Paving contractors lay concrete pavers a layer at a time: the stones arrive stacked in their pattern, and a small machine lifts one layer onto the levelled sand. They need a hydraulic laying clamp that hangs from a mini excavator or wheel loader, while two people on the ground steer it. It takes the layer by two opposite sides and sets it down level beside the finished paving.

The driver must see the grip pressure from the seat. A failed supply hose must not drop the layer. The hanging load must turn by hand and stay at each quarter turn. Width and stone height are changed on site. Stones up to 1 mm out of line must still be held. The clamp must be able to run over the finished paving while it hangs, without marking it. Dealers will add a push-off unit and plug-in accessories. It lives outdoors, in wet sand.

About 200 a year are wanted, as a middle-priced product. The maker is a general steel fabricator with machining, cutting, forming, welding and assembly, and has suppliers for castings, forgings, mouldings, coatings and hydraulics.

| Target | Value |
|---|---|
| Working load | 400 kg |
| Jaws | 1,200 mm long, opening 570 to 1,240 mm |
| Stone height | 60 to 140 mm |
| Hold before slipping | at least 2 × working load, at every width |
| Mass | 200 kg at most |
| Size along the jaws | 1.7 m at most |
| Hanging pin above layer's underside | 1 m at most |
| Hand grips above layer's underside | 650 to 900 mm |
| Full opening or closing | 3 s at 15 l/min |
| Push to turn the load | 150 N at most |
| Hang | level within 1° |
| Height adjustment over paving | 80 mm |
| Oil supply | 160 to 320 bar, 15 to 75 l/min, return up to 20 bar |
| Machine's clevis | 40 mm bores, 100 mm over the cheeks |

**Design reasoning**

**How hard to squeeze**

The stones hang by friction alone. I assume 0.4 between steel and concrete, so twice the load needs 2 × 3,924 / (2 × 0.4) = 9.8 kN at the stones. The return line also works against me: its 20 bar pushes on the full piston while the jaws close.

One double-acting cylinder between the jaws pulls both with the same force. With a 60 mm bore and 25 mm rod, the ring area is 2,337 mm², or 18.7 kN at 80 bar. The worst return pressure takes off 2,827 mm² × 2 MPa = 5.7 kN and leaves 13.0 kN. A 50 mm bore at 80 bar would leave only 7.9 kN, so it would need a higher pressure. I keep 60 mm and a pressure reducer. Without the reducer, a 320 bar machine would squeeze with 75 kN.

**Reaching 1,240 mm**

The opening varies by 670 mm. This type of cylinder is about 250 mm longer than its stroke, so a 670 mm stroke means 920 mm closed, which doesn't fit between jaws set to 570 mm. I take a 200 mm stroke, 450 mm closed, and pin it through perforated bars. Three holes at 60 mm on the machine side add 120 mm, and six at 70 mm on the bedding side add 350 mm. The bedding bars have two more holes, nearest their jaw; pinned there, the jaws meet steel before the stroke ends.

Each jaw rides on two 90 × 40 × 4 mm tubes in two guide tubes 506 mm long. If opposing tubes shared one lane end to end, each would have at most 253 mm inside when closed, and the jaws then move out about 335 mm each. So they lie side by side, 5 mm apart. Stop screws in slots keep at least 230 mm of each tube in its guide.

The finger tips sit 170 mm below the tubes' centres. The full 18.7 kN gives 18.7 × 0.17 / 2 = 1.59 kNm per tube, or about 79 MPa in its full section. At the least overlap friction leaves 14.8 kN, so the pads see about 14.8 × 0.085 / 0.153 = 8.2 kN at each end. Greased acetal pads line the guides, with shims under the lower ones to set 1 mm of play, because hollow sections vary. Four such contacts at a friction of 0.12 cost about 4 kN. That loss shrinks with the grip. At the widest setting with full return pressure it takes about 2.7 of the 13.0 kN, so I estimate 10.3 kN at the stones.

**Jaws and fingers**

The jaws are folded from 8 mm plate. The finger moment twists them, and an open fold is weak in twist. A welded brace closes the bedding jaw's lower corner to a tube, a 12 mm rib stiffens the machine jaw, and packers tie the tubes to the flanges. I estimate about 200 MPa where the tubes meet the jaws, to be confirmed under proof load. Every grip repeats it, and even a weld of class 80 to EN 1993-1-9 lasts only some 2,000,000 × (80 / 200)³ = 128,000 grips at that. The buyer must be asked for the life needed, and these joints worked out for it before release.

Spring steel fingers, 4 mm thick, are bolted inside each lip on disc springs. A spring pair has 0.7 mm left before it is flat. The finger rocks on the lip's edge, 26 mm below the bolt and 66 mm above the tip, so the tip can give about 0.7 × 66 / 26 = 1.8 mm.

**Hanging level, turning by hand**

Two chains carry the frame, so it can settle on the layer whatever the boom does. The wheels pull the centre of gravity about 24 mm toward the machine when empty, by my estimate, and 13 mm with a 142 kg layer. Ballast on the other jaw would need about 160 kg × 24 / 480 = 8 kg just to reach balance. I move the chain eyes instead, 36 mm toward the machine. At most widths the bedding side then wants to drop, and two adjustable tilt chains hold it level. Two centring chains set where the frame stands between the open jaws.

A plain swivel would turn easily but not stay. Mine carries the load on a four-wave cam with 15° flanks, so it must lift 4.5 mm to leave a quarter-turn position. Turning takes about 5.57 kN × 30.5 mm × tan(15° + 10°) = 79 Nm, or some 110 N at a grip 0.7 m out. Cam and ring are C45, so their waves can be hardened.

**Meeting the stones and the paving**

Four discs on M16 rods rest on the layer and set how deep the fingers reach: 25 to 108 mm below the top face. On the machine side, two posts with twin polyamide wheels roll on the finished paving. They stand in one line, so they steady the hanging clamp but can't hold it up alone. I still size each post for half the whole weight, 5.57 / 2 = 2.8 kN. An M16 × 2 screw in a bronze nut sets each height over 100 mm. It needs about 4 Nm, some 35 N at the crank, and locks itself. Four plug-in handles lean outward, away from the load.

**Oil**

The valve block sits on the spine's side. The closing line passes a flow regulator at its coupler, the 80 bar reducer and a pilot-operated check valve, which holds the grip if a supply hose fails. The opening line is reduced to 25 bar, so the centring chains see 2,827 × 2.5 = 7.1 kN. Relief valves stand 10 bar above each reducer. Shackles rated 750 kg, or 7.4 kN, would just bear that. But if the opening reducer creeps to its relief valve's 35 bar, the pull is 9.9 kN, and that valve spills into the return line, whose 20 bar makes it 2,827 × 5.5 − 2,337 × 2 = 10.9 kN. So the centring chains get alloy shackles rated 2 t, or 19.6 kN. Their 10 mm bows still pass through the links, which are 11 mm wide inside; the 11 mm bow of a plain 1.5 t shackle would need wider end links. One eye must pass too, and the model draws the eyes 11 mm thick, which would jam. That's to be tried with the bought shackle; if its eyes are over 10 mm, these chains need wider end links after all. The tilt chains keep 750 kg shackles: when they tighten, the hanging clamp tilts instead. Two hoses loop to the floating cylinder, long enough for every pin setting. A third feeds the gauge, which faces the driver inside a steel guard, and its tee has a blanked branch for a push-off unit. At a quarter turn the gauge faces sideways, so a radio sensor in the valve block, behind the check valve, sends the held pressure to a display in the cab.

**Making 200 a year**

At this number I avoid patterns and dies. The steelwork is sawn hollow section and laser-cut or folded plate, MAG welded in jigs and zinc plated, with holes that let the zinc bath out of closed tubes. Screws, pins and swivel pieces are turned. The valve block is milled from 7075 aluminium. Cylinder, cartridges, hoses, chains, spring, wheels and fasteners are bought.

The sliding tubes are tacked to their jaw while lying in their own guides, so they run parallel. After plating come pads and shims, valve block and gauge, then wheel posts and fingers on the jaws. The jaws slide in with the cylinder between them, followed by stop screws, pins, hoses and pressure sensor, then feet, handles and suspension. In service, a jaw comes out after one cylinder pin, its stop screws and its chains. A cradle under the spine holds the cylinder meanwhile.

**Check against the brief**

- Working load, 400 kg: designed for; proof load to be tested.
- Jaws, 1,200 mm, opening 570 to 1,240 mm: met.
- Stones 60 to 140 mm: met, with the fingers up to 62 mm below the top face. Set deeper, the wheels touch the paving before the layer is down.
- Hold: 0.8 × 10.3 / 3.92 = 2.1 times at the worst setting, by estimate. The friction is assumed, so twice the load isn't shown yet. The friction is to be tested. The margin is thin, so the reducer must never be set below 80 bar. If the test falls short, it must be set higher and the jaws recalculated.
- Mass: 169 kg budgeted. The stiffened jaws may add about 10 kg, still under 200 kg; to be weighed.
- Size along the jaws: met, 1.51 m over the grips.
- Hanging pin: met, 852 mm with 80 mm stones. Hand grips: met, about 775 mm. Both stand up to 100 mm higher over 140 mm stones gripped near the top, still within the limits.
- Closing at 15 l/min: met, 1.9 s; opening 2.3 s. On a 320 bar machine a plain 2.2 mm restrictor would pass about 37 l/min and the jaws would close at some 260 mm/s. Beside two people that's too fast, so the flow regulators are set to 15 l/min, for 250,000 / 2,337 = 107 mm/s on any machine.
- Push to turn: about 110 N, to be tested.
- Level within 1°: met by estimate with a layer at 720 mm opening. Missed at some other widths: the tilt chains are set in whole links, and half a 32 mm link on a lever of about 260 mm is 3.5°. Beyond about 1,090 mm the machine side also hangs about 3° low, because the bedding jaw reaches its stops and the frame can't be moved far enough. Empty and fully closed, it hangs about 4° low. Empty and fully open, the tilt chains lift the bedding side by about 7°. They must pull on the frame instead of the jaw, through turnbuckles; how far the chain eyes must then move has to be worked out. Whether one setting suits the clamp both empty and loaded is also to be checked: the centre of gravity shifts by 24 − 13 = 11 mm, already about 1° at some 600 mm below the pin, and with 400 kg by 24 − 7 = 17 mm, or 1.6°.
- Height over paving: met, 100 mm.
- Supply and clevis: valves, fittings and the machine's hoses are rated 350 bar, and the regulators take 15 l/min of any flow. The aluminium block's fatigue at 320 bar is still to be worked out. The clevis is met, with 39.5 mm sleeves for its bores and 100 mm between the washers.
- Grip pressure in view: met, on the display in the cab at every turn. It adds cost and batteries; with these flat, only the gauge is left, which the driver can read while the clamp's wheels are toward the machine. Once the check valve sits on the cylinder, the block and the gauge have only the line's pressure, not the held grip, so the sensor must then move to the cylinder's rod side. With flat batteries, nothing will then show the held grip.
- Supply hose failure: met for the machine's hoses. The hose from the check valve to the cylinder and the gauge line are not protected; a valve on the cylinder itself would cover both. The check valve and the closing relief valve must move there, which takes a pilot hose. The spine passes only 25 mm above the barrel, so their room at every width is still to be checked.
- Quarter turns: one each way before the hoses end the turn. The half turn is missed: it needs longer hoses or a rotary feed, or the buyer must be asked whether it can go. Stones 1 mm out of line: to be tested.
- Width and height changes on site: met, with pins, chain links and nuts.
- Running over the paving: to be tested, marking too. Missed with layers over 100 mm thick: gripped 62 mm deep, a 140 mm layer hangs 78 mm below the finger tips, and the wheels reach only 37 mm below them. The legs and screws need over 140 mm of travel. The four wheels are rated 275 kg each, but the clamp can't be parked on them, since they stand in one line.
- Add-ons: met, with sockets on the machine jaw and at the spine's ends.
- Wet sand: zinc and grease protect the slides, but their plating will wear; to be tested. The valve block is bare in the model and must be anodized.
- Cost: not costed, so a middle price isn't shown; to be worked out before release.

**Still open**

Not yet in the model below:
- Release waits for the valves on the cylinder, and for the pressure sensor's place beside them.
- A prototype can hang without the new levelling; the series can't.
- Before release, the wheels also need their longer travel, the valve block its anodizing, and the swivel its half turn unless the buyer drops it.

design.py (build123d, millimetres) builds the pieces and their assembly, and ends with product, the parts list, where each made piece names the folder of its shop programs. Part 1 of 4:

FILE: design.py
"""Hydraulic paver laying clamp, 400 kg, with one pair of 1,200 mm jaws that open from 570 to 1,240 mm.

X is the gripping direction (wheels and machine side at +X), Y runs along the jaws, and z = 0 is the underside of the layer.
"""
import functools
from math import acos, asin, atan2, cos, degrees, hypot, pi, radians, sin, tan

from build123d import *


# The layer of double-T pavers that is carried
PAVER_L, PAVER_W, PAVER_H, PAVER_WAIST = 199, 160, 80, 118
PAVER_PITCH_X, PAVER_PITCH_Y, LAYER_ROWS, LAYER_STONES, LAYER_Y = 140, 200, 5, 6, -612
OPENING = (LAYER_ROWS - 1) * PAVER_PITCH_X + PAVER_W

# Frame
INSIDE_HEIGHT, TIP_Z = 110, 15
GUIDE_L, GUIDE_W, GUIDE_H, GUIDE_WALL, GUIDE_R, GUIDE_Y = 506, 100, 120, 6, 9, 310
GUIDE_Z = TIP_Z + INSIDE_HEIGHT + GUIDE_H / 2
DECK_Z = GUIDE_Z + GUIDE_H / 2
SPINE_L, SPINE_W, SPINE_H, SPINE_WALL, SPINE_R, SPINE_END_T = 710, 100, 80, 6, 9, 5
SPINE_VENT_D, SPINE_VENT_Y, SPINE_VENT_UP = 8, 76, 14
SPINE_Z, SPINE_TOP = DECK_Z + SPINE_H / 2, DECK_Z + SPINE_H
INSERT_L, INSERT_W, INSERT_H, INSERT_WALL, INSERT_R, INSERT_Y = 120, 80, 60, 3, 4, 385
LASH_W, LASH_T, LASH_EYE, LASH_HOLE = 66, 8, 34, 22
TOP_L, TOP_W, TOP_WALL, TOP_R = 93, 50, 2.5, 3
BAR_L, BAR_W, BAR_H, BAR_WALL, BAR_R = 430, 50, 40, 4, 6
LUG_T, LUG_GAP, LUG_EYE, LUG_R, LUG_SHOULDER = 6, 8, 60, 16, 52
LUG_X = 36  # the eyes stand off the spine's middle, past the centre of gravity, so that the tilt chains are taut, empty and loaded
LUG_W = BAR_W / 2 + SPINE_W / 2 - SPINE_R  # from the bar's bedding side to the edge of the spine's flat top
LUG_SPACER_H = 46
LUG_Y, LUG_Z = BAR_L / 2 + LUG_T + LUG_GAP / 2, SPINE_TOP + LUG_EYE
UPRIGHT_W, UPRIGHT_H, UPRIGHT_T, UPRIGHT_Y, UPRIGHT_HOLE_Z = 55, 110, 8, 70, 40
TAB_W, TAB_H, TAB_T, TAB_X, TAB_Z = 60, 76, 5, 148, 170
TAB_HOLES = [(16, 50), (44, 50), (16, 22), (44, 22)]
LOCK_D, LOCK_WALL, LOCK_H, LOCK_Z, MACHINE_LOCK_Y = 48, 6.5, 50, 216, 130
LOCK_SLOT_W, LOCK_SLOT_H, BEDDING_LOCK_Y, LOCK_CATCH = 8, 28, 170, 7
STAY_L, STAY_T, STAY_END = 50, 10, 8
STOW_D, STOW_R, STOW_W, STOW_DEEP, STOW_TIP, STOW_FOOT = 6, 9, 20, 30, 16, 32
CRADLE_T, CRADLE_W, CRADLE_X, CRADLE_Y, CRADLE_GAP, BED_L, BED_W, BED_X = 5, 50, 15, 88, 1.5, 216, 40, 47
PAD_L, PAD_W, UPPER_PAD_T, LOWER_PAD_T, SHIM_T = 250, 80, 8, 6, 3
PAD_BORE, PAD_SUNK, PAD_PEG, PAD_PEG_L, PAD_PEG_HOLE = 9, 1, 10, 14, 10.5
PAD_X, PAD_BOLT_X, PAD_WASHER_D, PAD_WASHER_T, SUNK_HEAD_D = 126, 228, 21, 4, 17.92
STOP_X, STOP_D, STOP_L, STOP_SLOT, STOP_SPARE, LEAST_OVERLAP = 99, 12, 16, 15, 4, 230
HOLE_M6, HOLE_M10, HOLE_M16, LEAD_IN = 6.6, 11, 18, 0.5

# Jaws
JAW_L, JAW_T, JAW_R, JAW_C = 1200, 8, 8, 122
JAW_TOP = GUIDE_Z + JAW_C / 2
MACHINE_WEB, MACHINE_EDGE, MACHINE_END, MACHINE_TAPER_Y, MACHINE_LEAN = 412, 339, 380, 340, 20
BEDDING_WEB, BEDDING_EDGE, BEDDING_END, BEDDING_TAPER_Y, BEDDING_LEAN = -505, -412, -477, 400, 30
WEB_HOLE_Y, WEB_HOLE_Z = 60, 176
FINGER_T, FINGER_HOLE_UP, FINGER_BODY, FINGER_LOBE, FINGER_GAP, LIP_PAST = 4, 92, 88, 17, 1, 26
BOLT_PITCH, BOLTS_PER_JAW = 52.5, 23
STACK_D, STACK_BORE, DISC_T, DISC_H, STACK_DISCS = 20, 10.2, 1.25, 1.6, 2  # each nut is backed off half a turn from flat
SLIDE_W, SLIDE_H, SLIDE_WALL, SLIDE_R, LANE = 40, 90, 4, 6, 22.5
SLIDE_LEAD, SLIDE_LEAD_ANGLE = 2, 15
MACHINE_SLIDE_L, BEDDING_SLIDE_L, DRAIN_D, DRAIN_IN = 695, 735, 10, 12
PACKER_L, PACKER_W, PACKER_T = 46, 48, (JAW_C - SLIDE_H) / 2 - JAW_T
PACKER_IN = DRAIN_IN + DRAIN_D / 2 + 1  # from the web, clear of the slides' drains
RIB_L, RIB_W, RIB_T, RIB_TAPER, RIB_END, RIB_WELD = 1000, 64, 12, 95, 10, 6
BRACE_L, BRACE_W, BRACE_T, BRACE_UP = 1100, 60, 6, 116
SEAT_Z = GUIDE_Z - SLIDE_H / 2 - PACKER_T
ANCHOR_T, ANCHOR_H, ANCHOR_ROOT, ANCHOR_FLARE, ANCHOR_HOLE, ANCHOR_END = 8, 50, 90, 65, 25.2, 30
MACHINE_ANCHOR_Y, MACHINE_HOLE_1, MACHINE_STEP, MACHINE_HOLES = 52, 43, 60, 3
BEDDING_ANCHOR_Y, BEDDING_HOLE_1, BEDDING_STEP, BEDDING_HOLES, BEDDING_SET = 39, 118, 70, 8, 3
PIN_D, PIN_HEAD_D, PIN_HEAD_H, PIN_END_D, PIN_CROSS, PIN_CLIP, PIN_TAIL = 24.8, 32, 6, 20, 4.5, 7, 10
CLIP_D, CLIP_L = 4, 78
JAW_SOCKET_X, JAW_SOCKET_Y, JAW_SOCKET_L, JAW_SOCKET_LEAN, JAW_SOCKET_TURN, JAW_SOCKET_PIN = 372, 174, 78, 24, 30, 60
PUSH_T, PUSH_Y, PUSH_IN, PUSH_UP, PUSH_DOWN, PUSH_NOSE, PUSH_NOSE_H = 6, 247, 80, 42, 54, 58, 12
PUSH_D, PUSH_WALL, PUSH_L, PUSH_X, PUSH_Z, PUSH_LEAN = 30, 3, 110, 297, 190, 9
SHELF_T, SHELF_W, SHELF_PLAY = 8, 28, 0.25
KEY_T, KEY_H, KEY_FOOT_W, KEY_TOP_W, KEY_X, KEY_LEAN = 5, 164, 66, 92, 360, 8
KEY_HOLES, KEY_HOLE_D, KEY_SLOT_W, KEY_SLOT_L = [(-32, 138), (32, 138), (-19, 22)], 11, 7, 14
GUSSET_T, GUSSET_H, GUSSET_L = 5, 88, 38

# Cylinder 60/25 x 200
CYL_BORE, CYL_ROD, CYL_STROKE, CYL_D, CYL_CLOSED, CYL_EYE = 60, 25, 200, 70, 450, 44
CYL_NECK, CYL_BASE, CYL_GLAND, CYL_FRONT, CYL_NOSE, CYL_PISTON = 18, 36, 40, 416, 38, 40
CYL_BOSS, CYL_NECK_L, CYL_NECK_W = 26, 24, 14
CYL_BASE_PORT, CYL_BASE_FEED = (-104, 48, 46), -66  # low enough for its hose to pass under the spine at every width
CYL_ROD_PORT, CYL_ROD_FEED = (-342, 42, 41), -366
BASE_PIN_X = MACHINE_WEB - JAW_T - MACHINE_HOLE_1
ROD_PIN_X = BEDDING_WEB + JAW_T + BEDDING_HOLE_1 + BEDDING_SET * BEDDING_STEP
CYL_OUT = BASE_PIN_X - ROD_PIN_X - CYL_CLOSED

# Depth feet
FOOT_X, FOOT_OUT, FOOT_D, FOOT_T, FOOT_ROD, FOOT_ROD_L, FOOT_ROD_UP, FOOT_PITCH, TIE_W = 166, 62, 104, 8, 16, 140, 3, 2, 12
ANGLE_W, ANGLE_H, ANGLE_T, ANGLE_L, ANGLE_X, ANGLE_Z = 75, 50, 6, 85, 112, 158
WING_SPAN, WING_H, WING_BOSS, WING_NOSE, WING_DEEP, WING_T, WING_TURN = 73, 37.5, 29, 23, 17, 6.4, 25

# Handles
HANDLE_D, HANDLE_WALL, HANDLE_R, HANDLE_STEM, HANDLE_REACH, HANDLE_IN = 26.9, 2.6, 80, 615, 244, 9
HANDLE_LEAN, HANDLE_TURN, HANDLE_FEET = 32, 26, [(-168, 296), (194, 334)]
SOCKET_D, SOCKET_WALL, SOCKET_L, SOCKET_PIN, LINCH_D, LINCH_HOLE = 33.7, 3.2, 54, 40, 6, 6.5
BOW_D, BOW_GAP = 2.8, 6.2
GRIP_D, GRIP_BORE, GRIP_L, GRIP_END, GRIP_RIBS = 35, 26.2, 135, 4, 11

# Wheel posts
POST_X, POST_Y, POST_D, POST_WALL, POST_Z, POST_L = 597, 312, 48, 3.5, 172, 196
BRACKET_L, BRACKET_H, BRACKET_W, BRACKET_T, BRACKET_Z, BRACKET_BOLT_Y, BRACKET_BOLT_UP = 225, 65, 40, 9, 153, 80, 24
ARM_T, ARM_TOP, ARM_DEPTH, ARM_FLAT, ARM_SEAT = 10, 342, 63, 18, 26
CAP_D, CAP_H, CAP_CROWN, CAP_SPIGOT_D, CAP_SPIGOT_H = 62, 12, 4, 40.6, 8
SPINDLE_D, SPINDLE_PITCH, JOURNAL_D, JOURNAL_L, SPINDLE_THREAD, SPINDLE_TIP = 16, 2, 11.97, 61, 127, 16
JOURNAL_BORE, SPRING_PIN_D, SPRING_PIN_L = 12.1, 5, 28
THRUST_BORE, THRUST_OD, THRUST_H, THRUST_HOUSING_BORE, THRUST_RACE = 12, 26, 9, 13, 3  # axial ball bearing to ISO 104, series 11
HEAD_D, HEAD_H, HEAD_PIN, HEAD_PIVOT, HEAD_SLOT, HEAD_PLAY = 22, 56, 20, 44, 12.5, 0.4
CRANK_D, CRANK_R, CRANK_TAIL, CRANK_HOLE, CRANK_TURN = 12, 18, 5.5, 5.2, -11
CRANK_LEGS, CRANK_BENDS = (52, 138, 64), (50, 82)
SLEEVE_D, SLEEVE_BORE, SLEEVE_L = 20, 12.2, 48
LEG_D, LEG_WALL, LEG_Z, LEG_UP, LEG_DOWN = 40, 3, 84, 60, 40
LEG_SEAT, LEG_SEAT_L, NUT_D, NUT_FLANGE, NUT_SPIGOT = 35, 24, 34.9, 8, 22
NUT_PIN_L, NUT_PIN_DOWN, NUT_PIN_SUNK, NUT_PIN_DRILL = 8, 11, 0.3, 6.5
SOLE_T, SOLE_W, SOLE_BACK, TRAIL = 8, 48, 26, 44
AXLE_D, AXLE_MID, AXLE_JOURNAL, AXLE_L = 25, 68, 19.8, 158
AXLE_TAP, AXLE_DRILL, AXLE_DRILL_DEEP = 20, 8.5, 25
WHEEL_D, WHEEL_W, WHEEL_BORE, WHEEL_HUB_D, WHEEL_HUB_W, WHEEL_RIM_D, WHEEL_WEB = 125, 38, 20, 42, 44, 104, 24
WHEEL_WASHER_D, WHEEL_WASHER_T = 36, 3
PEG_X, PEG_Y, PEG_Z, PEG_L, AXLE_PEG_L, AXLE_PEG_DEEP, PEG_HEAD_D = 437, 26, 227, 80, 100, 15, 24
AXLE_PEG_Y = round(PEG_Y * TRAIL / (POST_X - PEG_X), 1)  # both pegs line up with the post when the wheels run straight
BAND_D, BAND_BITE, BAND_BELOW, BAND_Z = 4, 0.4, 7, 194
CAP_Z = POST_Z + POST_L
SHOULDER_Z = CAP_Z - CAP_SPIGOT_H - THRUST_H - 2.5
HEAD_Z = CAP_Z + CAP_H + HEAD_PLAY
NUT_Z = SHOULDER_Z - LEG_UP - NUT_FLANGE
STOP_PIN_Z = NUT_Z - NUT_SPIGOT - LEG_DOWN - SPRING_PIN_D / 2
AXLE_Z = LEG_Z - SOLE_T / 2

# Suspension; sleeves suit a 30 mm adapter pin and clevis bores of 40 mm
HANGER_X, HANGER_Z = 13, 852  # hanging level with the layer: over the centre of gravity, tilt chains taut, spring stretched
HANGER_SPAN, HANGER_D, HANGER_BORE = 100, 30, 21
SPACER_D, SPACER_BORE, HANGER_WASHER_D, HANGER_WASHER_T = 39.5, 31, 72, 5
EYE_D, EYE_BORE, EYE_L, EYE_PLAY, EYE_EDGE = 48, 30.5, 52, 0.5, 1
GREASE_THREAD = 6
NECK_D, NECK_TOP, BOSS_D, BOSS_H, CAM_D, CAM_H, CAM_Z, RING_H, SWIVEL_LIFT = 44, 838, 50, 79, 72, 22, 714, 7, 5
STEM_D, STEM_THREAD, STEM_PITCH, STEM_PIN_D, STEM_PIN_L, STEM_PIN_DOWN = 32, 30, 2, 6, 70, 14
BOSS_BORE, BOSS_NIPPLE, RING_BORE, TONGUE_W, TONGUE_H, KEY_PLAY = 32.3, 64, 32.6, 12, 8, 0.3
WAVE_H, WAVES, WAVE_RAMP, WAVE_VALLEY, WAVE_TURN = 5, 4, 35, 6.5, 45  # ramp and valley in degrees; the flanks rise at 15 degrees
WAVE_BORE, WAVE_RECESS = 50, 6  # holds grease
WAVE_CREST = 360 / WAVES - 2 * WAVE_RAMP - WAVE_VALLEY
WAVE_LIFT = WAVE_H * (1 - (WAVE_CREST - WAVE_VALLEY) / 2 / WAVE_RAMP)  # a crest is wider than a valley, so it seats on both flanks
SPREADER_L, SPREADER_H, SPREADER_T, SPREADER_R, SPREADER_GAP = 356, 50, 6, 8, 10
SPREADER_MID, SPREADER_KNEE, SPREADER_CUT, SPREADER_BOLT_Y, SPREADER_BOLT_UP = 25, 120, 26, 157, 16
FILLER_W, FILLER_Y = 20, 133
SPREADER_Z = CAM_Z + RING_H
PIN_THREAD, SPREADER_BOLT_L, LUG_BOLT_L, HEAVY_WASHER_D, HEAVY_WASHER_T = 26, 50, 45, 25, 4
CLAW_T, CLAW_Y, CLAW_OUT, CLAW_Z, CLAW_TIP, CLAW_UP, CLAW_DOWN, CLAW_R = 6, 130, 41, 751, 18, 13, 24, 12
LINK_D, LINK_P, LINK_W = 6, 32, 23
MAIN_LOWER, MAIN_UPPER, TILT_LINKS, TILT_TAIL = 4, 7, 21, 8
MACHINE_LINKS, BEDDING_LINKS = 6, 12  # they keep the frame, and so the lugs, in place between the open jaws
SPARE_DIPS = (80, 90, 80, 50, 15, -15, -50, -80, -90)  # the spare links of a centring chain hang in a bight
# Shackles of the tilt and the centring chains: bow, jaw, inside length, pin, the eyes' diameter and thickness, the pin's collar
LIGHT_SHACKLE, HEAVY_SHACKLE = (8, 14, 30, 10, 20, 9, 14), (10, 17, 36, 11, 23, 11, 16)
TILT_HOLE, MACHINE_HOLE, BEDDING_HOLE = (-433, 420), (359, 142), (-431, 150)
TILT_TURN, TILT_RISE, MACHINE_DIP, BEDDING_DIP = 30, 42, 32, 65
SPRING_D, SPRING_WIRE, SPRING_COILS, SPRING_PITCH, SPRING_UP, SPRING_EYE_R, SPRING_RETURN = 40, 6, 24, 8.7, 10, 10, 26

# Hydraulics: ports G3/8 and G1/4 to ISO 228, hose ends M16 x 1.5 with the 24 degree cone of ISO 8434-1, series 10L
G38, G14, G_PITCH, PORT_DEEP, STUD_L, STUD_HEX, OIL_D = 16.66, 13.16, 1.337, 13, 11, 8, 7
CONE_D, CONE_PITCH, CONE_L, UNION_AF, UNION_L, UNION_ON, ELBOW_ARM = 16, 1.5, 11, 19, 18, 9, 25
HOSE_D, FERRULE_D, FERRULE_L, NIPPLE_D, NIPPLE_R, NIPPLE_L = 15, 20, 32, 10, 14, 5
BLOCK_X, BLOCK_Y, BLOCK_H, BLOCK_AT = 74, 120, 82, (-SPINE_W / 2, -135, 223)
CAVITY_X, GALLERY_X, CAVITY_Z, LOWER_X, LOWER_Z, GALLERY_D, OIL_GAP = -52, -20, 49, -16, 17, 8, 2.2  # the oil has at least this gap round the cartridges
CLOSE_Y, OUTLET_Y, BASE_Y, LOAD_Y, OPEN_Y, BLOCK_SCREWS, BLOCK_SCREW_Z = 22, 25, 60, 79, 101, (44, 80), 71
G38_CORE, ROD_PORT_DEEP = 15.25, 18  # the rod port's core hole opens into the gallery
CLOSE_BAR, OPEN_BAR, RELIEF_OVER = 80, 25, 10  # settings of the two reducing valves, and of their relief valves above them
CAVITY_THREAD, CAVITY_THREAD_L, PLUG_D, PLUG_L, BULKHEAD_D = 20, 12, 10, 8, 22
REDUCER_STEPS, CHECK_STEPS, RELIEF_STEPS = [(18.5, 30), (14, 45)], [(18.5, 27), (16, 48), (14, 60)], [(18.5, 27), (14, 36)]
SEAT_D, SEAT_ANGLE, LAND_LEAD, LAND_ANGLE, SEAL_W, SEAL_IN = 21.8, 15, 0.6, 20, 2.4, 5  # seal recess to ISO 6149 and lead-ins of the lands
GAUGE_X, GAUGE_Y, GAUGE_D, GAUGE_DEEP, GAUGE_NECK, GAUGE_POST_L, GAUGE_POST_W, GAUGE_POST_H = 114.5, -272, 68, 28, 10, 34, 25, 55
GAUGE_PORT, GAUGE_CORE, GAUGE_WAY, GAUGE_SEAL = 15, 11.8, 4, (11.3, 6, 4.5)  # flat-bottomed port and sealing ring to EN 837-1
GUARD_D, GUARD_WALL, GUARD_L, GUARD_X = 82, 3, 29, 143  # a spanner reaches the gauge's square between post and guard
PIPE_D, PIPE_WALL, PIPE_R, PIPE_DIP, PIPE_LEGS, PIPE_IN, TEE_STUB = 10, 1.5, 22, 12, (74, 103), 14, 58
GAUGE_Z = DECK_Z + GUARD_D / 2
COUPLERS, COUPLER_LEAN = [(780, -20, 1218), (838, 20, 1212)], 34
REGULATOR_AF, REGULATOR_L, REGULATOR_FLOW = 30, 70, 15  # l/min toward the clamp
SENSOR_D, SENSOR_L, SENSOR_NECK, SENSOR_HEX = 26, 72, 7, 10  # the neck lifts the hexagon clear of the screw heads

# ISO fasteners by thread: across flats, bolt head, nut, thin nut, nylon collar
HEX = {5: (8, 3.5, 4.7, 2.7, 1.5), 8: (13, 5.3, 6.8, 4, 2.4), 10: (16, 6.4, 8.4, 5, 3), 16: (24, 10, 14.8, 8, 4.8), 20: (30, 12.5, 18, 10, 6)}
WASHERS = {10: (10.5, 20, 2), 12: (13, 24, 2.5)}
UP, DOWN = (Align.CENTER, Align.CENTER, Align.MIN), (Align.CENTER, Align.CENTER, Align.MAX)
X, Y, Z = Vector(1, 0, 0), Vector(0, 1, 0), Vector(0, 0, 1)
SIDES = (-1, 1)


def at(point, way=Z, across=None):
    """A place whose z points along way, and whose x points along across."""
    way = Vector(way).normalized()
    across = Vector(across or (Y if abs(way.X) > 0.9 else X))
    return Location(Plane(Vector(point), across - way * across.dot(way), way))


# Shapes that several pieces share

def hollow_section(plane, w, h, wall, r, length):
    with BuildPart() as tube:
        with BuildSketch(plane):
            RectangleRounded(w, h, r)
            if r > wall:
                RectangleRounded(w - 2 * wall, h - 2 * wall, r - wall, mode=Mode.SUBTRACT)
            else:
                Rectangle(w - 2 * wall, h - 2 * wall, mode=Mode.SUBTRACT)
        extrude(amount=length / 2, both=True)
    return tube.part


def ring(d, bore, length, edge=0):
    with BuildPart() as tube:
        with BuildSketch():
            Circle(d / 2)
            Circle(bore / 2, mode=Mode.SUBTRACT)
        extrude(amount=length)
        if edge:
            chamfer(tube.edges().filter_by(GeomType.CIRCLE), edge)
    return tube.part


def turned(*profile):
    """The solid of revolution about Z of a profile of (diameter, z) corners."""
    with BuildPart() as piece:
        with BuildSketch(Plane.XZ):
            Polygon(*[(d / 2, z) for d, z in profile], align=None)
        revolve(axis=Axis.Z)
    return piece.part


def folded(plane, corners, t, r, width):
    """Sheet of thickness t, folded at the corners of its middle line with the inside radius r."""
    with BuildPart() as sheet:
        with BuildLine(plane) as line:
            FilletPolyline(*corners, radius=r + t / 2)
        with BuildSketch(Plane(line.line @ 0, plane.z_dir, line.line % 0)):
            Rectangle(width, t)
        sweep(path=line.line)
    return sheet.part


def hexagon(af, z0, z1):
    corner, edge = af / cos(pi / 6), 0.062 * af
    with BuildPart() as nut:
        with BuildSketch(Plane.XY.offset(z0)):
            RegularPolygon(af / 2, 6, major_radius=False)
        extrude(amount=z1 - z0)
        add(turned((0, z0), (af - 0.1, z0), (corner + 0.1, z0 + edge), (corner + 0.1, z1 - edge), (af - 0.1, z1), (0, z1)), mode=Mode.INTERSECT)
    return nut.part


def socket_tube(length, lean, pin):
    """A socket for a handle: its foot is mitred, and a cross hole takes the linch pin."""
    with BuildPart() as socket:
        with Locations((0, 0, -SOCKET_D)):
            add(ring(SOCKET_D, SOCKET_D - 2 * SOCKET_WALL, length + SOCKET_D))
        split(bisect_by=Plane.XY.rotated((lean, 0, 0)))
        with Locations(at((0, 0, pin), X)):
            Cylinder(LINCH_HOLE / 2, 2 * SOCKET_D, mode=Mode.SUBTRACT)
    return socket.part


# Frame

def make_guide_tube():
    with BuildPart() as guide:
        add(hollow_section(Plane.YZ, GUIDE_W, GUIDE_H, GUIDE_WALL, GUIDE_R, GUIDE_L))
        with GridLocations(2 * PAD_BOLT_X, 0, 2, 1):  # for the pads' bolts above and their pegs below
            Cylinder(PAD_PEG / 2, GUIDE_H, mode=Mode.SUBTRACT)
        with Locations([at((s * STOP_X, 0, 0), -s * Y) for s in SIDES]):  # M12 for a stop screw in each lane
            Cylinder(STOP_D / 2, GUIDE_W, align=UP, mode=Mode.SUBTRACT)
    return guide.part


def make_spine():
    _, y, z = BLOCK_AT
    with BuildPart() as spine:
        add(hollow_section(Plane.ZX, SPINE_H, SPINE_W, SPINE_WALL, SPINE_R, SPINE_L))
        with Locations(at((0, y + OUTLET_Y, z + CAVITY_Z - SPINE_Z), X)):
            Cylinder((BULKHEAD_D + 1) / 2, SPINE_W, mode=Mode.SUBTRACT)
        with Locations([at((0, y + s, z + BLOCK_SCREW_Z - SPINE_Z), -X) for s in BLOCK_SCREWS]):  # M6 for the valve block
            Cylinder(6 / 2, SPINE_W, align=UP, mode=Mode.SUBTRACT)
        with Locations(at((0, SPINE_VENT_Y, SPINE_VENT_UP), X)):
            Cylinder(SPINE_VENT_D / 2, SPINE_W, align=UP, mode=Mode.SUBTRACT)
    return spine.part


def make_spine_end():
    with BuildPart() as plate:
        with BuildSketch():
            RectangleRounded(SPINE_W, SPINE_H, SPINE_R)
            RectangleRounded(INSERT_W, INSERT_H, INSERT_R, mode=Mode.SUBTRACT)
        extrude(amount=SPINE_END_T)
    return plate.part


def make_spine_socket():
    return hollow_section(Plane.ZX, INSERT_H, INSERT_W, INSERT_WALL, INSERT_R, INSERT_L)


def make_lashing_lug():
    with BuildPart() as lug:
        with BuildSketch():
            Rectangle(LASH_W, LASH_EYE, align=(Align.CENTER, Align.MIN))
            with Locations((0, LASH_EYE)):
                Circle(LASH_W / 2)
                Circle(LASH_HOLE / 2, mode=Mode.SUBTRACT)
        extrude(amount=LASH_T)
    return lug.part


def make_top_tube():
    return hollow_section(Plane.ZX, TOP_W, TOP_W, TOP_WALL, TOP_R, TOP_L)


def make_hanger_bar():
    with BuildPart() as bar:
        add(hollow_section(Plane.ZX, BAR_H, BAR_W, BAR_WALL, BAR_R, BAR_L))
        with Locations([at((0, s * (BAR_L / 2 - DRAIN_IN), 0), -X) for s in SIDES]):  # vents for plating
            Cylinder(DRAIN_D / 2, BAR_W, align=UP, mode=Mode.SUBTRACT)
    return bar.part


def make_chain_lug():
    back, nose, top = -BAR_W / 2, LUG_X + LUG_R, LUG_EYE + LUG_R
    with BuildPart() as lug:
        with BuildSketch() as outline:
            Polygon((back, 0), (back + LUG_W, 0), (nose, LUG_SHOULDER), (nose, top), (LUG_X - LUG_R, top), (back, LUG_SHOULDER), align=None)
            fillet(outline.vertices().group_by(Axis.Y)[-1], LUG_R)
            with Locations((LUG_X, LUG_EYE)):
                Circle(HOLE_M10 / 2, mode=Mode.SUBTRACT)
        extrude(amount=LUG_T)
    return lug.part


def make_lug_spacer():
    with BuildPart() as spacer:
        Box(LUG_W, LUG_SPACER_H, LUG_GAP, align=Align.MIN)
    return spacer.part


def make_upright():
    with BuildPart() as plate:
        with BuildSketch() as outline:
            Rectangle(UPRIGHT_W, UPRIGHT_H, align=(Align.CENTER, Align.MIN))
            fillet(outline.vertices().group_by(Axis.Y)[-1], 3)
            with Locations((0, UPRIGHT_HOLE_Z)):
                Circle(HOLE_M10 / 2, mode=Mode.SUBTRACT)
        extrude(amount=UPRIGHT_T)
    return plate.part


def make_accessory_tab():
    with BuildPart() as tab:
        with BuildSketch() as outline:
            Rectangle(TAB_W, TAB_H, align=(Align.MIN, Align.MIN))
            fillet(outline.vertices().group_by(Axis.X)[0], 3)
            with Locations(TAB_HOLES):
                Circle(HOLE_M10 / 2, mode=Mode.SUBTRACT)
        extrude(amount=TAB_T)
    return tab.part


def make_chain_lock():
    """One link slides edgewise into the slot, and the next is caught behind it."""
    with BuildPart() as lock:
        add(ring(LOCK_D, LOCK_D - 2 * LOCK_WALL, LOCK_H))
        with BuildSketch(Plane.YZ):
            with Locations((0, LOCK_H)):
                SlotOverall(2 * LOCK_SLOT_H, LOCK_SLOT_W, rotation=90)
        extrude(amount=LOCK_D, mode=Mode.SUBTRACT)
    return lock.part


def make_lock_stay():
    """Ties the lower part of a chain lock to the spine's underside, so that the chain pulls between two seams"""
    h = DECK_Z - LOCK_Z
    with BuildPart() as stay:
        with BuildSketch():
            Polygon((0, 0), (STAY_END, 0), (STAY_L, h - STAY_END), (STAY_L, h), (0, h), align=None)
        extrude(amount=STAY_T)
    return stay.part


CRADLE_FLOOR = GUIDE_Z - CYL_D / 2 - CRADLE_GAP - CRADLE_T / 2 - DECK_Z
CRADLE_SECTION = [(-CRADLE_Y, 0), (-CRADLE_Y, CRADLE_FLOOR), (CRADLE_Y, CRADLE_FLOOR), (CRADLE_Y, 0)]


def make_cylinder_cradle():
    """Hangs under the spine; its bed carries the barrel, wherever that floats, while one of the pins is drawn"""
    with BuildPart() as cradle:
        add(folded(Plane.YZ, CRADLE_SECTION, CRADLE_T, CRADLE_T, CRADLE_W))
        with BuildSketch(Plane.XY.offset(CRADLE_FLOOR)), Locations((BED_X, 0)):
            RectangleRounded(BED_L, BED_W, 10)
        extrude(amount=CRADLE_T / 2, both=True)
    return cradle.part


STOW_CORNERS = [(STOW_FOOT, 0, -STOW_D / 2), (0, 0, -STOW_D / 2), (0, 0, -STOW_DEEP), (STOW_W, 0, -STOW_DEEP), (STOW_W, 0, STOW_TIP - STOW_DEEP)]


def make_chain_hook():
    """Its foot is welded along the spine's underside, and it holds up the last spare link of a centring chain"""
    with BuildPart() as hook:
        with BuildLine() as line:
            FilletPolyline(*STOW_CORNERS, radius=STOW_R)
        with BuildSketch(Plane(STOW_CORNERS[0], z_dir=X)):
            Circle(STOW_D / 2)
        sweep(path=line.line)
    return hook.part


def foot_bracket(way):
    with BuildPart() as bracket:
        with BuildSketch(Plane.XZ):
            Polygon((0, 0), (ANGLE_W, 0), (ANGLE_W, ANGLE_T), (ANGLE_T, ANGLE_T), (ANGLE_T, ANGLE_H), (0, ANGLE_H), align=None)
        extrude(amount=-way * ANGLE_L)
        with Locations((FOOT_X - ANGLE_X, way * FOOT_OUT, 0)):
            Cylinder(HOLE_M16 / 2, ANGLE_T, align=UP, mode=Mode.SUBTRACT)
    return bracket.part


def make_right_foot_bracket():
    return foot_bracket(-1)


def make_left_foot_bracket():
    return foot_bracket(1)


def make_handle_socket():
    return socket_tube(SOCKET_L, HANDLE_LEAN, SOCKET_PIN)


def make_gauge_post():
    """The gauge seals on the floor of one G1/4 port, and the elbow on the milled face round the other."""
    with BuildPart() as post:
        Box(GAUGE_POST_L, GAUGE_POST_W, GAUGE_POST_H, align=UP)
        with Locations([at((s * GAUGE_POST_L / 2, 0, GAUGE_Z - DECK_Z), s * X) for s in SIDES]):
            for d, depth in ((G14, PORT_DEEP), (GAUGE_CORE, GAUGE_PORT), (GAUGE_WAY, GAUGE_POST_L)):
                Cylinder(d / 2, depth, align=DOWN, mode=Mode.SUBTRACT)
    return post.part


def make_gauge_guard():
    return ring(GUARD_D, GUARD_D - 2 * GUARD_WALL, GUARD_L)


PAD_HOLE_X, PAD_SINK = PAD_BOLT_X - PAD_X, SUNK_HEAD_D + 2 * PAD_SUNK


def pad_strip(t, hole):
    with BuildPart() as strip:
        with BuildSketch():
            RectangleRounded(PAD_L, PAD_W, 3)
            with Locations((PAD_HOLE_X, 0)):
                Circle(hole / 2, mode=Mode.SUBTRACT)
        extrude(amount=t)
    return strip.part


def make_upper_pad():
    """Its bolt lies sunk between the two lanes"""
    with BuildPart() as pad:
        add(pad_strip(UPPER_PAD_T, PAD_BORE))
        with Locations((PAD_HOLE_X, 0, UPPER_PAD_T)):
            CounterSinkHole(PAD_BORE / 2, PAD_SINK / 2, counter_sink_angle=90)
    return pad.part


def make_lower_pad():
    """The slides run greased on it, and a peg in the guide's floor takes the drag"""
    return pad_strip(LOWER_PAD_T, PAD_PEG_HOLE)


def make_pad_shim():
    """Picked at assembly from sheet of up to 6 mm, or left out, so that the slides have 1 mm of play whatever the tubes measure"""
    return pad_strip(SHIM_T, PAD_PEG_HOLE)


# Jaws

def finger_plane(side):
    """The fingers' gripping face: origin on their tips, y up the slope, z outward. Side 1 is the machine side."""
    lean = radians(MACHINE_LEAN if side > 0 else BEDDING_LEAN)
    return Plane((side * OPENING / 2, 0, TIP_Z), side * Y, (side * cos(lean), 0, -sin(lean)))


def jaw_section(side):
    """Corners (x, z) of the beam's middle line, from the top flange's edge to the lip's."""
    face, top = finger_plane(side), JAW_TOP - JAW_T / 2
    lip = face.from_local_coords((0, FINGER_HOLE_UP - LIP_PAST, FINGER_T + JAW_T / 2))
    slope = face.y_dir.X / face.y_dir.Z
    if side > 0:
        web = MACHINE_WEB - JAW_T / 2
        return [(MACHINE_EDGE, top), (web, top), (web, lip.Z + (web - lip.X) / slope), (lip.X, lip.Z)]
    web, low = BEDDING_WEB + JAW_T / 2, JAW_TOP - JAW_C + JAW_T / 2
    return [(BEDDING_EDGE, top), (web, top), (web, low), (lip.X + (low - lip.Z) * slope, low), (lip.X, lip.Z)]


FINGER_BOLTS = [(k - (BOLTS_PER_JAW - 1) / 2) * BOLT_PITCH for k in range(BOLTS_PER_JAW)]
BRACKET_BOLTS = [s * POST_Y + t * BRACKET_BOLT_Y for s in SIDES for t in SIDES]


def jaw_beam(side, edge, end, taper_y, shackle_holes, web_holes):
    with BuildPart() as beam:
        add(folded(Plane.XZ, jaw_section(side), JAW_T, JAW_R, JAW_L))
        with BuildSketch(Plane.XY.offset(JAW_TOP)):  # the top flange tapers toward both ends
            Polygon((edge, taper_y), (end, JAW_L / 2), (edge, JAW_L / 2), align=None)
            for hole, size in shackle_holes:
                with Locations(hole):
                    Circle(size[3] / 2 + 0.5)
            mirror(about=Plane.XZ)
        extrude(amount=JAW_T, dir=-Z, mode=Mode.SUBTRACT)
        with BuildSketch(finger_plane(side).offset(FINGER_T - 1)):
            with Locations([(y, FINGER_HOLE_UP) for y in FINGER_BOLTS]):
                Circle(HOLE_M10 / 2)
        extrude(amount=JAW_T + 2, mode=Mode.SUBTRACT)
        with Locations([at(hole, -side * X) for hole in web_holes]):
            Cylinder(HOLE_M10 / 2, JAW_T, align=UP, mode=Mode.SUBTRACT)
    return beam.part


def make_machine_beam():
    return jaw_beam(1, MACHINE_EDGE, MACHINE_END, MACHINE_TAPER_Y, [(MACHINE_HOLE, HEAVY_SHACKLE)], [(MACHINE_WEB, y, BRACKET_Z + BRACKET_BOLT_UP) for y in BRACKET_BOLTS])


def make_bedding_beam():
    return jaw_beam(-1, BEDDING_EDGE, BEDDING_END, BEDDING_TAPER_Y, [(TILT_HOLE, LIGHT_SHACKLE), (BEDDING_HOLE, HEAVY_SHACKLE)], [(BEDDING_WEB, s * WEB_HOLE_Y, WEB_HOLE_Z) for s in SIDES])


MACHINE_IN, BEDDING_IN = MACHINE_WEB - JAW_T - MACHINE_EDGE, BEDDING_EDGE - BEDDING_WEB - JAW_T  # how much of a slide lies under the top flange


def stop_slot(length, under):
    """Centres of the slot's ends. The tail end meets the stop screw; the other stays clear of it when the beam meets the guide."""
    screw, play = GUIDE_L / 2 - STOP_X, (STOP_SLOT - STOP_D) / 2
    return LEAST_OVERLAP - screw + play - length / 2, length / 2 - under - screw + STOP_SPARE - play


def slide_tube(length, under):
    tail, lead = -length / 2, SLIDE_LEAD / tan(radians(SLIDE_LEAD_ANGLE))
    first, last = stop_slot(length, under)
    with BuildPart() as tube:
        add(hollow_section(Plane.YZ, SLIDE_W, SLIDE_H, SLIDE_WALL, SLIDE_R, length))
        with Locations(at((tail + DRAIN_IN, 0, 0), Y)):  # hanging hole at the tail
            Cylinder(DRAIN_D / 2, SLIDE_W, mode=Mode.SUBTRACT)
        with Locations((length / 2 - DRAIN_IN, 0, 0)):  # drain at the welded end
            Cylinder(DRAIN_D / 2, SLIDE_H, mode=Mode.SUBTRACT)
        with BuildSketch(Plane.XZ):  # in one wall, where the tube is free of bending stress
            SlotCenterPoint(((first + last) / 2, 0), (last, 0), STOP_SLOT)
        extrude(amount=SLIDE_W, mode=Mode.SUBTRACT)
        with BuildSketch(Plane.XZ):  # the tail rides onto the pads
            Polygon((tail, SLIDE_H / 2 - SLIDE_LEAD), (tail + lead, SLIDE_H / 2), (tail, SLIDE_H / 2), align=None)
            mirror(about=Plane.XZ)
        extrude(amount=SLIDE_W, both=True, mode=Mode.SUBTRACT)
    return tube.part


def make_machine_slide():
    return slide_tube(MACHINE_SLIDE_L, MACHINE_IN)


def make_bedding_slide():
    return slide_tube(BEDDING_SLIDE_L, BEDDING_IN)


def make_slide_packer():
    """Ties a slide to one of the beam's flanges, which takes the fingers' moment off the web. The gap behind it is left unwelded: the slide drains through it."""
    with BuildPart() as packer:
        with BuildSketch():
            RectangleRounded(PACKER_L, PACKER_W, 3)
        extrude(amount=PACKER_T)
    return packer.part


def make_jaw_rib():
    """Stiffens the machine beam inside, above the lip, and gathers the fingers' moment for the slides, which lie on it"""
    with BuildPart() as rib:
        with BuildSketch():
            Polygon((0, 0), (0, RIB_L / 2), (-RIB_END, RIB_L / 2), (-RIB_W, RIB_L / 2 - RIB_TAPER), (-RIB_W, 0), align=None)
            mirror(about=Plane.XZ)
        extrude(amount=RIB_T)
    return rib.part


def make_jaw_brace():
    """Closes the corner under the bedding beam's flange to a tube, which carries the fingers' moment along to the slides"""
    with BuildPart() as brace:
        Box(BRACE_W, BRACE_L, BRACE_T)
    return brace.part


def anchor_bar(first, step, holes, underside):
    """The cylinder's pin goes through one of the holes, which sets the jaw's width."""
    end, h = first + (holes - 1) * step + ANCHOR_END, ANCHOR_H / 2
    with BuildPart() as bar:
        with BuildSketch() as outline:
            Polygon(*underside, (end, -h), (end, h), (ANCHOR_FLARE, h), (0, ANCHOR_ROOT / 2), align=None)
            fillet(outline.vertices().group_by(Axis.X)[-1], 10)
            with Locations([(first + k * step, 0) for k in range(holes)]):
                Circle(ANCHOR_HOLE / 2, mode=Mode.SUBTRACT)
        extrude(amount=ANCHOR_T)
    return bar.part


def make_machine_anchor():
    foot, h = SLIDE_H / 2, ANCHOR_H / 2  # its foot stands on the rib
    return anchor_bar(MACHINE_HOLE_1, MACHINE_STEP, MACHINE_HOLES, [(0, RIB_WELD - foot), (RIB_WELD, -foot), (RIB_W, -foot), (RIB_W + foot - h, -h)])


def make_bedding_anchor():
    return anchor_bar(BEDDING_HOLE_1, BEDDING_STEP, BEDDING_HOLES, [(0, -ANCHOR_ROOT / 2), (ANCHOR_FLARE, -ANCHOR_H / 2)])


def finger(holes):
    with BuildPart() as plate:
        with BuildSketch() as outline:
            Rectangle(holes * BOLT_PITCH - FINGER_GAP, FINGER_BODY, align=(Align.CENTER, Align.MIN))
            with Locations((0, FINGER_HOLE_UP)), GridLocations(BOLT_PITCH, 0, holes, 1):
                Circle(FINGER_LOBE)
            valleys = outline.vertices().filter_by_position(Axis.Y, FINGER_BODY - 0.1, FINGER_BODY + 0.1).sort_by(Axis.X)
            fillet(valleys[1:-1], 8)
            fillet(outline.vertices().group_by(Axis.Y)[0], 3)
            with Locations((0, FINGER_HOLE_UP)), GridLocations(BOLT_PITCH, 0, holes, 1):
                Circle(HOLE_M10 / 2, mode=Mode.SUBTRACT)
        extrude(amount=FINGER_T)
    return plate.part


def make_finger():
    return finger(2)


def make_middle_finger():
    return finger(3)


def anchor_pin_profile(inside):
    grip = 2 * (inside + ANCHOR_T)
    end = -grip - PIN_CLIP - PIN_TAIL
    return [(0, PIN_HEAD_H), (PIN_HEAD_D - 2, PIN_HEAD_H), (PIN_HEAD_D, PIN_HEAD_H - 1), (PIN_HEAD_D, 0), (PIN_D, 0), (PIN_D, -grip - 1),
            (PIN_END_D, -grip - 4), (PIN_END_D, end + 2), (PIN_END_D - 4, end), (0, end)]


def anchor_pin(inside):
    with BuildPart() as pin:
        add(turned(*anchor_pin_profile(inside)))
        with Locations(at((0, 0, -2 * (inside + ANCHOR_T) - PIN_CLIP), X)):
            Cylinder(PIN_CROSS / 2, PIN_HEAD_D, mode=Mode.SUBTRACT)
    return pin.part


def make_base_pin():
    return anchor_pin(MACHINE_ANCHOR_Y)


def make_rod_pin():
    return anchor_pin(BEDDING_ANCHOR_Y)


def make_jaw_socket():
    return socket_tube(JAW_SOCKET_L, JAW_SOCKET_LEAN, JAW_SOCKET_PIN)


def make_push_off_plate():
    """Carries a socket for the optional push-off unit; its nose lies on the top flange."""
    with BuildPart() as plate:
        with BuildSketch() as outline:
            Polygon((-PUSH_IN, -PUSH_DOWN), (0, -PUSH_DOWN), (0, 0), (PUSH_NOSE, 0), (PUSH_NOSE, PUSH_NOSE_H), (-4, PUSH_UP), (-PUSH_IN, PUSH_UP), align=None)
            fillet(outline.vertices().group_by(Axis.X)[0], 3)
        extrude(amount=PUSH_T)
    return plate.part


def make_push_off_socket():
    return ring(PUSH_D, PUSH_D - 2 * PUSH_WALL, PUSH_L)


SHELF_L = MACHINE_EDGE - PUSH_X + (JAW_TOP - SHELF_T - PUSH_Z) * tan(radians(PUSH_LEAN))


def make_push_off_shelf():
    """Braces the socket to the top flange's edge; the origin lies on the socket's axis."""
    with BuildPart() as shelf:
        with BuildSketch():
            Polygon((PUSH_D / 4, -SHELF_W / 2), (SHELF_L, -SHELF_W / 2), (SHELF_L, PUSH_D / 2), (PUSH_D / 4, PUSH_D / 2), align=None)
            Circle(PUSH_D / 2 + SHELF_PLAY, mode=Mode.SUBTRACT)
        extrude(amount=SHELF_T)
    return shelf.part


def make_keyhole_plate():
    foot, top = KEY_FOOT_W / 2, KEY_TOP_W / 2
    with BuildPart() as plate:
        with BuildSketch() as outline:
            Polygon((-foot, 0), (foot, 0), (top, KEY_H), (-top, KEY_H), align=None)
            fillet(outline.vertices().group_by(Axis.Y)[-1], 4)
            with Locations(KEY_HOLES):
                Circle(KEY_HOLE_D / 2, mode=Mode.SUBTRACT)
                with Locations((0, KEY_SLOT_L / 2)):
                    SlotCenterToCenter(KEY_SLOT_L, KEY_SLOT_W, rotation=90, mode=Mode.SUBTRACT)
        extrude(amount=KEY_T)
    return plate.part


def make_gusset():
    back = -GUSSET_H * tan(radians(KEY_LEAN))
    with BuildPart() as gusset:
        with BuildSketch():
            Polygon((0, 0), (GUSSET_L, 0), (GUSSET_L, 6), (back + 6, GUSSET_H), (back, GUSSET_H), align=None)
        extrude(amount=GUSSET_T)
    return gusset.part


# Depth feet and handles

def make_foot_disc():
    return ring(FOOT_D, FOOT_ROD + 0.3, FOOT_T)


def make_tie_bar():
    with BuildPart() as bar:
        Box(2 * FOOT_X - FOOT_ROD, TIE_W, TIE_W)
    return bar.part


def make_handle():
    with BuildPart() as handle:
        with BuildLine(Plane.XZ) as line:
            FilletPolyline((0, 0), (0, HANDLE_STEM), (HANDLE_REACH, HANDLE_STEM), radius=HANDLE_R)
        with BuildSketch():
            Circle(HANDLE_D / 2)
            Circle(HANDLE_D / 2 - HANDLE_WALL, mode=Mode.SUBTRACT)
        sweep(path=line.line)
        with Locations(at((0, 0, SOCKET_PIN - HANDLE_IN), X)):
            Cylinder(LINCH_HOLE / 2, 2 * HANDLE_D, mode=Mode.SUBTRACT)
    return handle.part


# Wheel posts

def make_post_bracket():
    with BuildPart() as bracket:
        with BuildSketch(Plane.XZ):
            Polygon((0, 0), (BRACKET_W, 0), (BRACKET_W, BRACKET_T), (BRACKET_T, BRACKET_T), (BRACKET_T, BRACKET_H), (0, BRACKET_H), align=None)
        extrude(amount=BRACKET_L / 2, both=True)
        with Locations([at((0, s * BRACKET_BOLT_Y, BRACKET_BOLT_UP), X) for s in SIDES] + [Pos(PEG_X - MACHINE_WEB, PEG_Y, 0)]):
            Cylinder(HOLE_M10 / 2, BRACKET_T, align=UP, mode=Mode.SUBTRACT)
    return bracket.part

def make_post_arm():
    reach, top = POST_X - POST_D / 2 - MACHINE_WEB - BRACKET_T, ARM_TOP - BRACKET_Z - BRACKET_T
    with BuildPart() as arm:
        with BuildSketch():
            Polygon((BRACKET_T, 0), (ARM_SEAT, 0), (reach, top - ARM_DEPTH), (reach, top), (reach - ARM_FLAT, top), (0, BRACKET_H - BRACKET_T), (0, BRACKET_T), align=None)
        extrude(amount=ARM_T)
    return arm.part


def make_post_tube():
    return ring(POST_D, POST_D - 2 * POST_WALL, POST_L)


CAP_PROFILE = [(JOURNAL_BORE, -CAP_SPIGOT_H), (CAP_SPIGOT_D - 2, -CAP_SPIGOT_H), (CAP_SPIGOT_D, 1 - CAP_SPIGOT_H), (CAP_SPIGOT_D, 0), (CAP_D - 1, 0), (CAP_D, 0.5),
               (CAP_D, CAP_H - CAP_CROWN - 2), (CAP_D - 4, CAP_H - CAP_CROWN), (HEAD_D + 12, CAP_H), (JOURNAL_BORE, CAP_H)]


def make_post_cap():
    return turned(*CAP_PROFILE)


SPINDLE_END = -SPINDLE_THREAD - SPINDLE_TIP
SPINDLE_HOLES = (HEAD_Z + HEAD_PIN - SHOULDER_Z, STOP_PIN_Z - SHOULDER_Z)
SPINDLE_PROFILE = [(0, SPINDLE_END), (JOURNAL_D - 2, SPINDLE_END), (JOURNAL_D, SPINDLE_END + 1), (JOURNAL_D, -SPINDLE_THREAD), (SPINDLE_D - 3, -SPINDLE_THREAD),
                   (SPINDLE_D, 1.5 - SPINDLE_THREAD), (SPINDLE_D, 0), (JOURNAL_D, 0), (JOURNAL_D, JOURNAL_L - 1), (JOURNAL_D - 2, JOURNAL_L), (0, JOURNAL_L)]


def make_spindle():
    with BuildPart() as spindle:
        add(turned(*SPINDLE_PROFILE))
        with Locations([at((0, 0, z), X) for z in SPINDLE_HOLES]):
            Cylinder(SPRING_PIN_D / 2, SPINDLE_D, mode=Mode.SUBTRACT)
    return spindle.part


def make_crank_head():
    with BuildPart() as head:
        add(ring(HEAD_D, JOURNAL_BORE, HEAD_H))
        with Locations((0, 0, HEAD_PIVOT - CRANK_D / 2)):  # the crank lies on the slot's floor, folded either way
            Box(HEAD_D, HEAD_SLOT, HEAD_H, align=UP, mode=Mode.SUBTRACT)
        with Locations(at((0, 0, HEAD_PIN), X)):
            Cylinder(SPRING_PIN_D / 2, HEAD_D, mode=Mode.SUBTRACT)
        with Locations(at((0, 0, HEAD_PIVOT), Y)):
            Cylinder(CRANK_HOLE / 2, HEAD_D, mode=Mode.SUBTRACT)
    return head.part


def crank_corners():
    corners, slope = [Vector(CRANK_TAIL, 0, 0), Vector(-CRANK_LEGS[0], 0, 0)], 0
    for leg, bend in zip(CRANK_LEGS[1:], CRANK_BENDS):
        slope += radians(bend)
        corners.append(corners[-1] + Vector(-cos(slope), 0, -sin(slope)) * leg)
    return corners


def make_crank():
    with BuildPart() as crank:
        with BuildLine() as line:
            FilletPolyline(*crank_corners(), radius=CRANK_R)
        with BuildSketch(Plane.YZ.offset(CRANK_TAIL)):
            Circle(CRANK_D / 2)
        sweep(path=line.line)
        with Locations(at((0, 0, 0), Y)):
            Cylinder(CRANK_HOLE / 2, 2 * CRANK_D, mode=Mode.SUBTRACT)
    return crank.part


def make_crank_sleeve():
    return ring(SLEEVE_D, SLEEVE_BORE, SLEEVE_L)


def make_leg():
    length, bore = NUT_Z - LEG_Z, LEG_D - 2 * LEG_WALL
    with BuildPart() as leg:
        add(turned((bore, 0), (LEG_D, 0), (LEG_D, length), (LEG_SEAT + 2 * LEAD_IN, length), (LEG_SEAT, length - LEAD_IN), (LEG_SEAT, length - LEG_SEAT_L), (bore, length - LEG_SEAT_L)))
        with Locations(at((0, 0, length - NUT_PIN_DOWN), Y)):
            Cylinder(SPRING_PIN_D / 2, LEG_D, align=UP, mode=Mode.SUBTRACT)
    return leg.part


LEG_NUT_PROFILE = [(SPINDLE_D, -NUT_SPIGOT), (NUT_D - 1, -NUT_SPIGOT), (NUT_D, 2 - NUT_SPIGOT), (NUT_D, 0), (LEG_D, 0),
                   (LEG_D, NUT_FLANGE - 1), (LEG_D - 2, NUT_FLANGE), (SPINDLE_D, NUT_FLANGE)]


def make_leg_nut():
    """Its flange carries the load; a spring pin, shut in by the post, keeps it in the leg and from turning."""
    with BuildPart() as nut:
        add(turned(*LEG_NUT_PROFILE))
        with Locations(at((0, NUT_D / 2, -NUT_PIN_DOWN), Y)):
            add(blind_hole(SPRING_PIN_D, NUT_PIN_DRILL - 1, SPRING_PIN_D, NUT_PIN_DRILL), mode=Mode.SUBTRACT)
    return nut.part


def make_leg_sole():
    with BuildPart() as sole:
        with BuildSketch():
            with Locations((SOLE_BACK, 0)):
                RectangleRounded(SOLE_BACK + TRAIL - AXLE_D / 2, SOLE_W, 4, align=(Align.MAX, Align.CENTER))
            Circle(DRAIN_D / 2, mode=Mode.SUBTRACT)
        extrude(amount=SOLE_T)
    return sole.part


AXLE_HALF = [(AXLE_D, AXLE_MID / 2), (AXLE_JOURNAL, AXLE_MID / 2), (AXLE_JOURNAL, AXLE_L / 2 - 1), (AXLE_JOURNAL - 2, AXLE_L / 2), (0, AXLE_L / 2)]


def make_axle():
    with BuildPart() as axle:
        add(turned(*[(d, -z) for d, z in reversed(AXLE_HALF)], *AXLE_HALF))
        for place in [at((0, 0, s * AXLE_L / 2), s * Z) for s in SIDES]:  # M10 for the wheel bolts
            with Locations(place):
                add(blind_hole(10, AXLE_TAP, AXLE_DRILL, AXLE_DRILL_DEEP), mode=Mode.SUBTRACT)
        with Locations(at((0, 0, AXLE_PEG_Y), X)):  # M10 for the rubber loop's peg
            Cylinder(10 / 2, 2 * AXLE_D, mode=Mode.SUBTRACT)
    return axle.part


def blind_hole(d, deep, drill, drill_deep):
    """A thread of diameter d in a drilled hole, from z = 0 downward."""
    point = drill / 2 / tan(radians(70))
    return turned((0, 0), (d, 0), (d, -deep), (drill, -deep), (drill, -drill_deep), (0, -drill_deep - point))


# Suspension

def make_hanger_sleeve():
    return ring(HANGER_D, HANGER_BORE, HANGER_SPAN, LEAD_IN)


SPACER_L = (HANGER_SPAN - EYE_L) / 2 - EYE_PLAY


def make_spacer_sleeve():
    return ring(SPACER_D, SPACER_BORE, SPACER_L, LEAD_IN)


def make_hanger_washer():
    return ring(HANGER_WASHER_D, HANGER_BORE, HANGER_WASHER_T)


def make_hanger_eye():
    with BuildPart() as eye:
        add(ring(EYE_D, EYE_BORE, EYE_L, EYE_EDGE))
        with Locations(at((0, 0, EYE_L / 2), X)):  # M6 for the grease nipple
            Cylinder(GREASE_THREAD / 2, EYE_D, align=UP, mode=Mode.SUBTRACT)
    return eye.part


STEM_SHOULDER = RING_H + BOSS_H + SWIVEL_LIFT
STEM_STEP, STEM_PIN_WAY = WAVE_RECESS - WAVE_LIFT, X.rotate(Axis.Z, WAVE_TURN)
STEM_THREAD_END = STEM_STEP - 2 * STEM_PITCH
STEM_PROFILE = [(0, -CAM_H), (STEM_THREAD - 3, -CAM_H), (STEM_THREAD, 1.5 - CAM_H), (STEM_THREAD, STEM_STEP), (STEM_D, STEM_STEP + 1), (STEM_D, STEM_SHOULDER),
                (NECK_D, STEM_SHOULDER), (NECK_D, NECK_TOP - CAM_Z), (0, NECK_TOP - CAM_Z)]


def make_swivel_stem():
    """The cam is screwed on its end as a nut, M30 x 2, and both are drilled together for the pin that locks it."""
    with BuildPart() as stem:
        add(turned(*STEM_PROFILE))
        with Locations(at((0, 0, HANGER_Z - CAM_Z), Y)):  # saddle for the eye
            Cylinder(EYE_D / 2, EYE_L, mode=Mode.SUBTRACT)
        with Locations(at((0, 0, -STEM_PIN_DOWN), STEM_PIN_WAY)):
            Cylinder(STEM_PIN_D / 2, CAM_D, mode=Mode.SUBTRACT)
    return stem.part


BOSS_PROFILE = [(BOSS_BORE, 0), (BOSS_D, 0), (BOSS_D, BOSS_H - 1), (BOSS_D - 2, BOSS_H), (BOSS_BORE + 2 * LEAD_IN, BOSS_H), (BOSS_BORE, BOSS_H - LEAD_IN)]
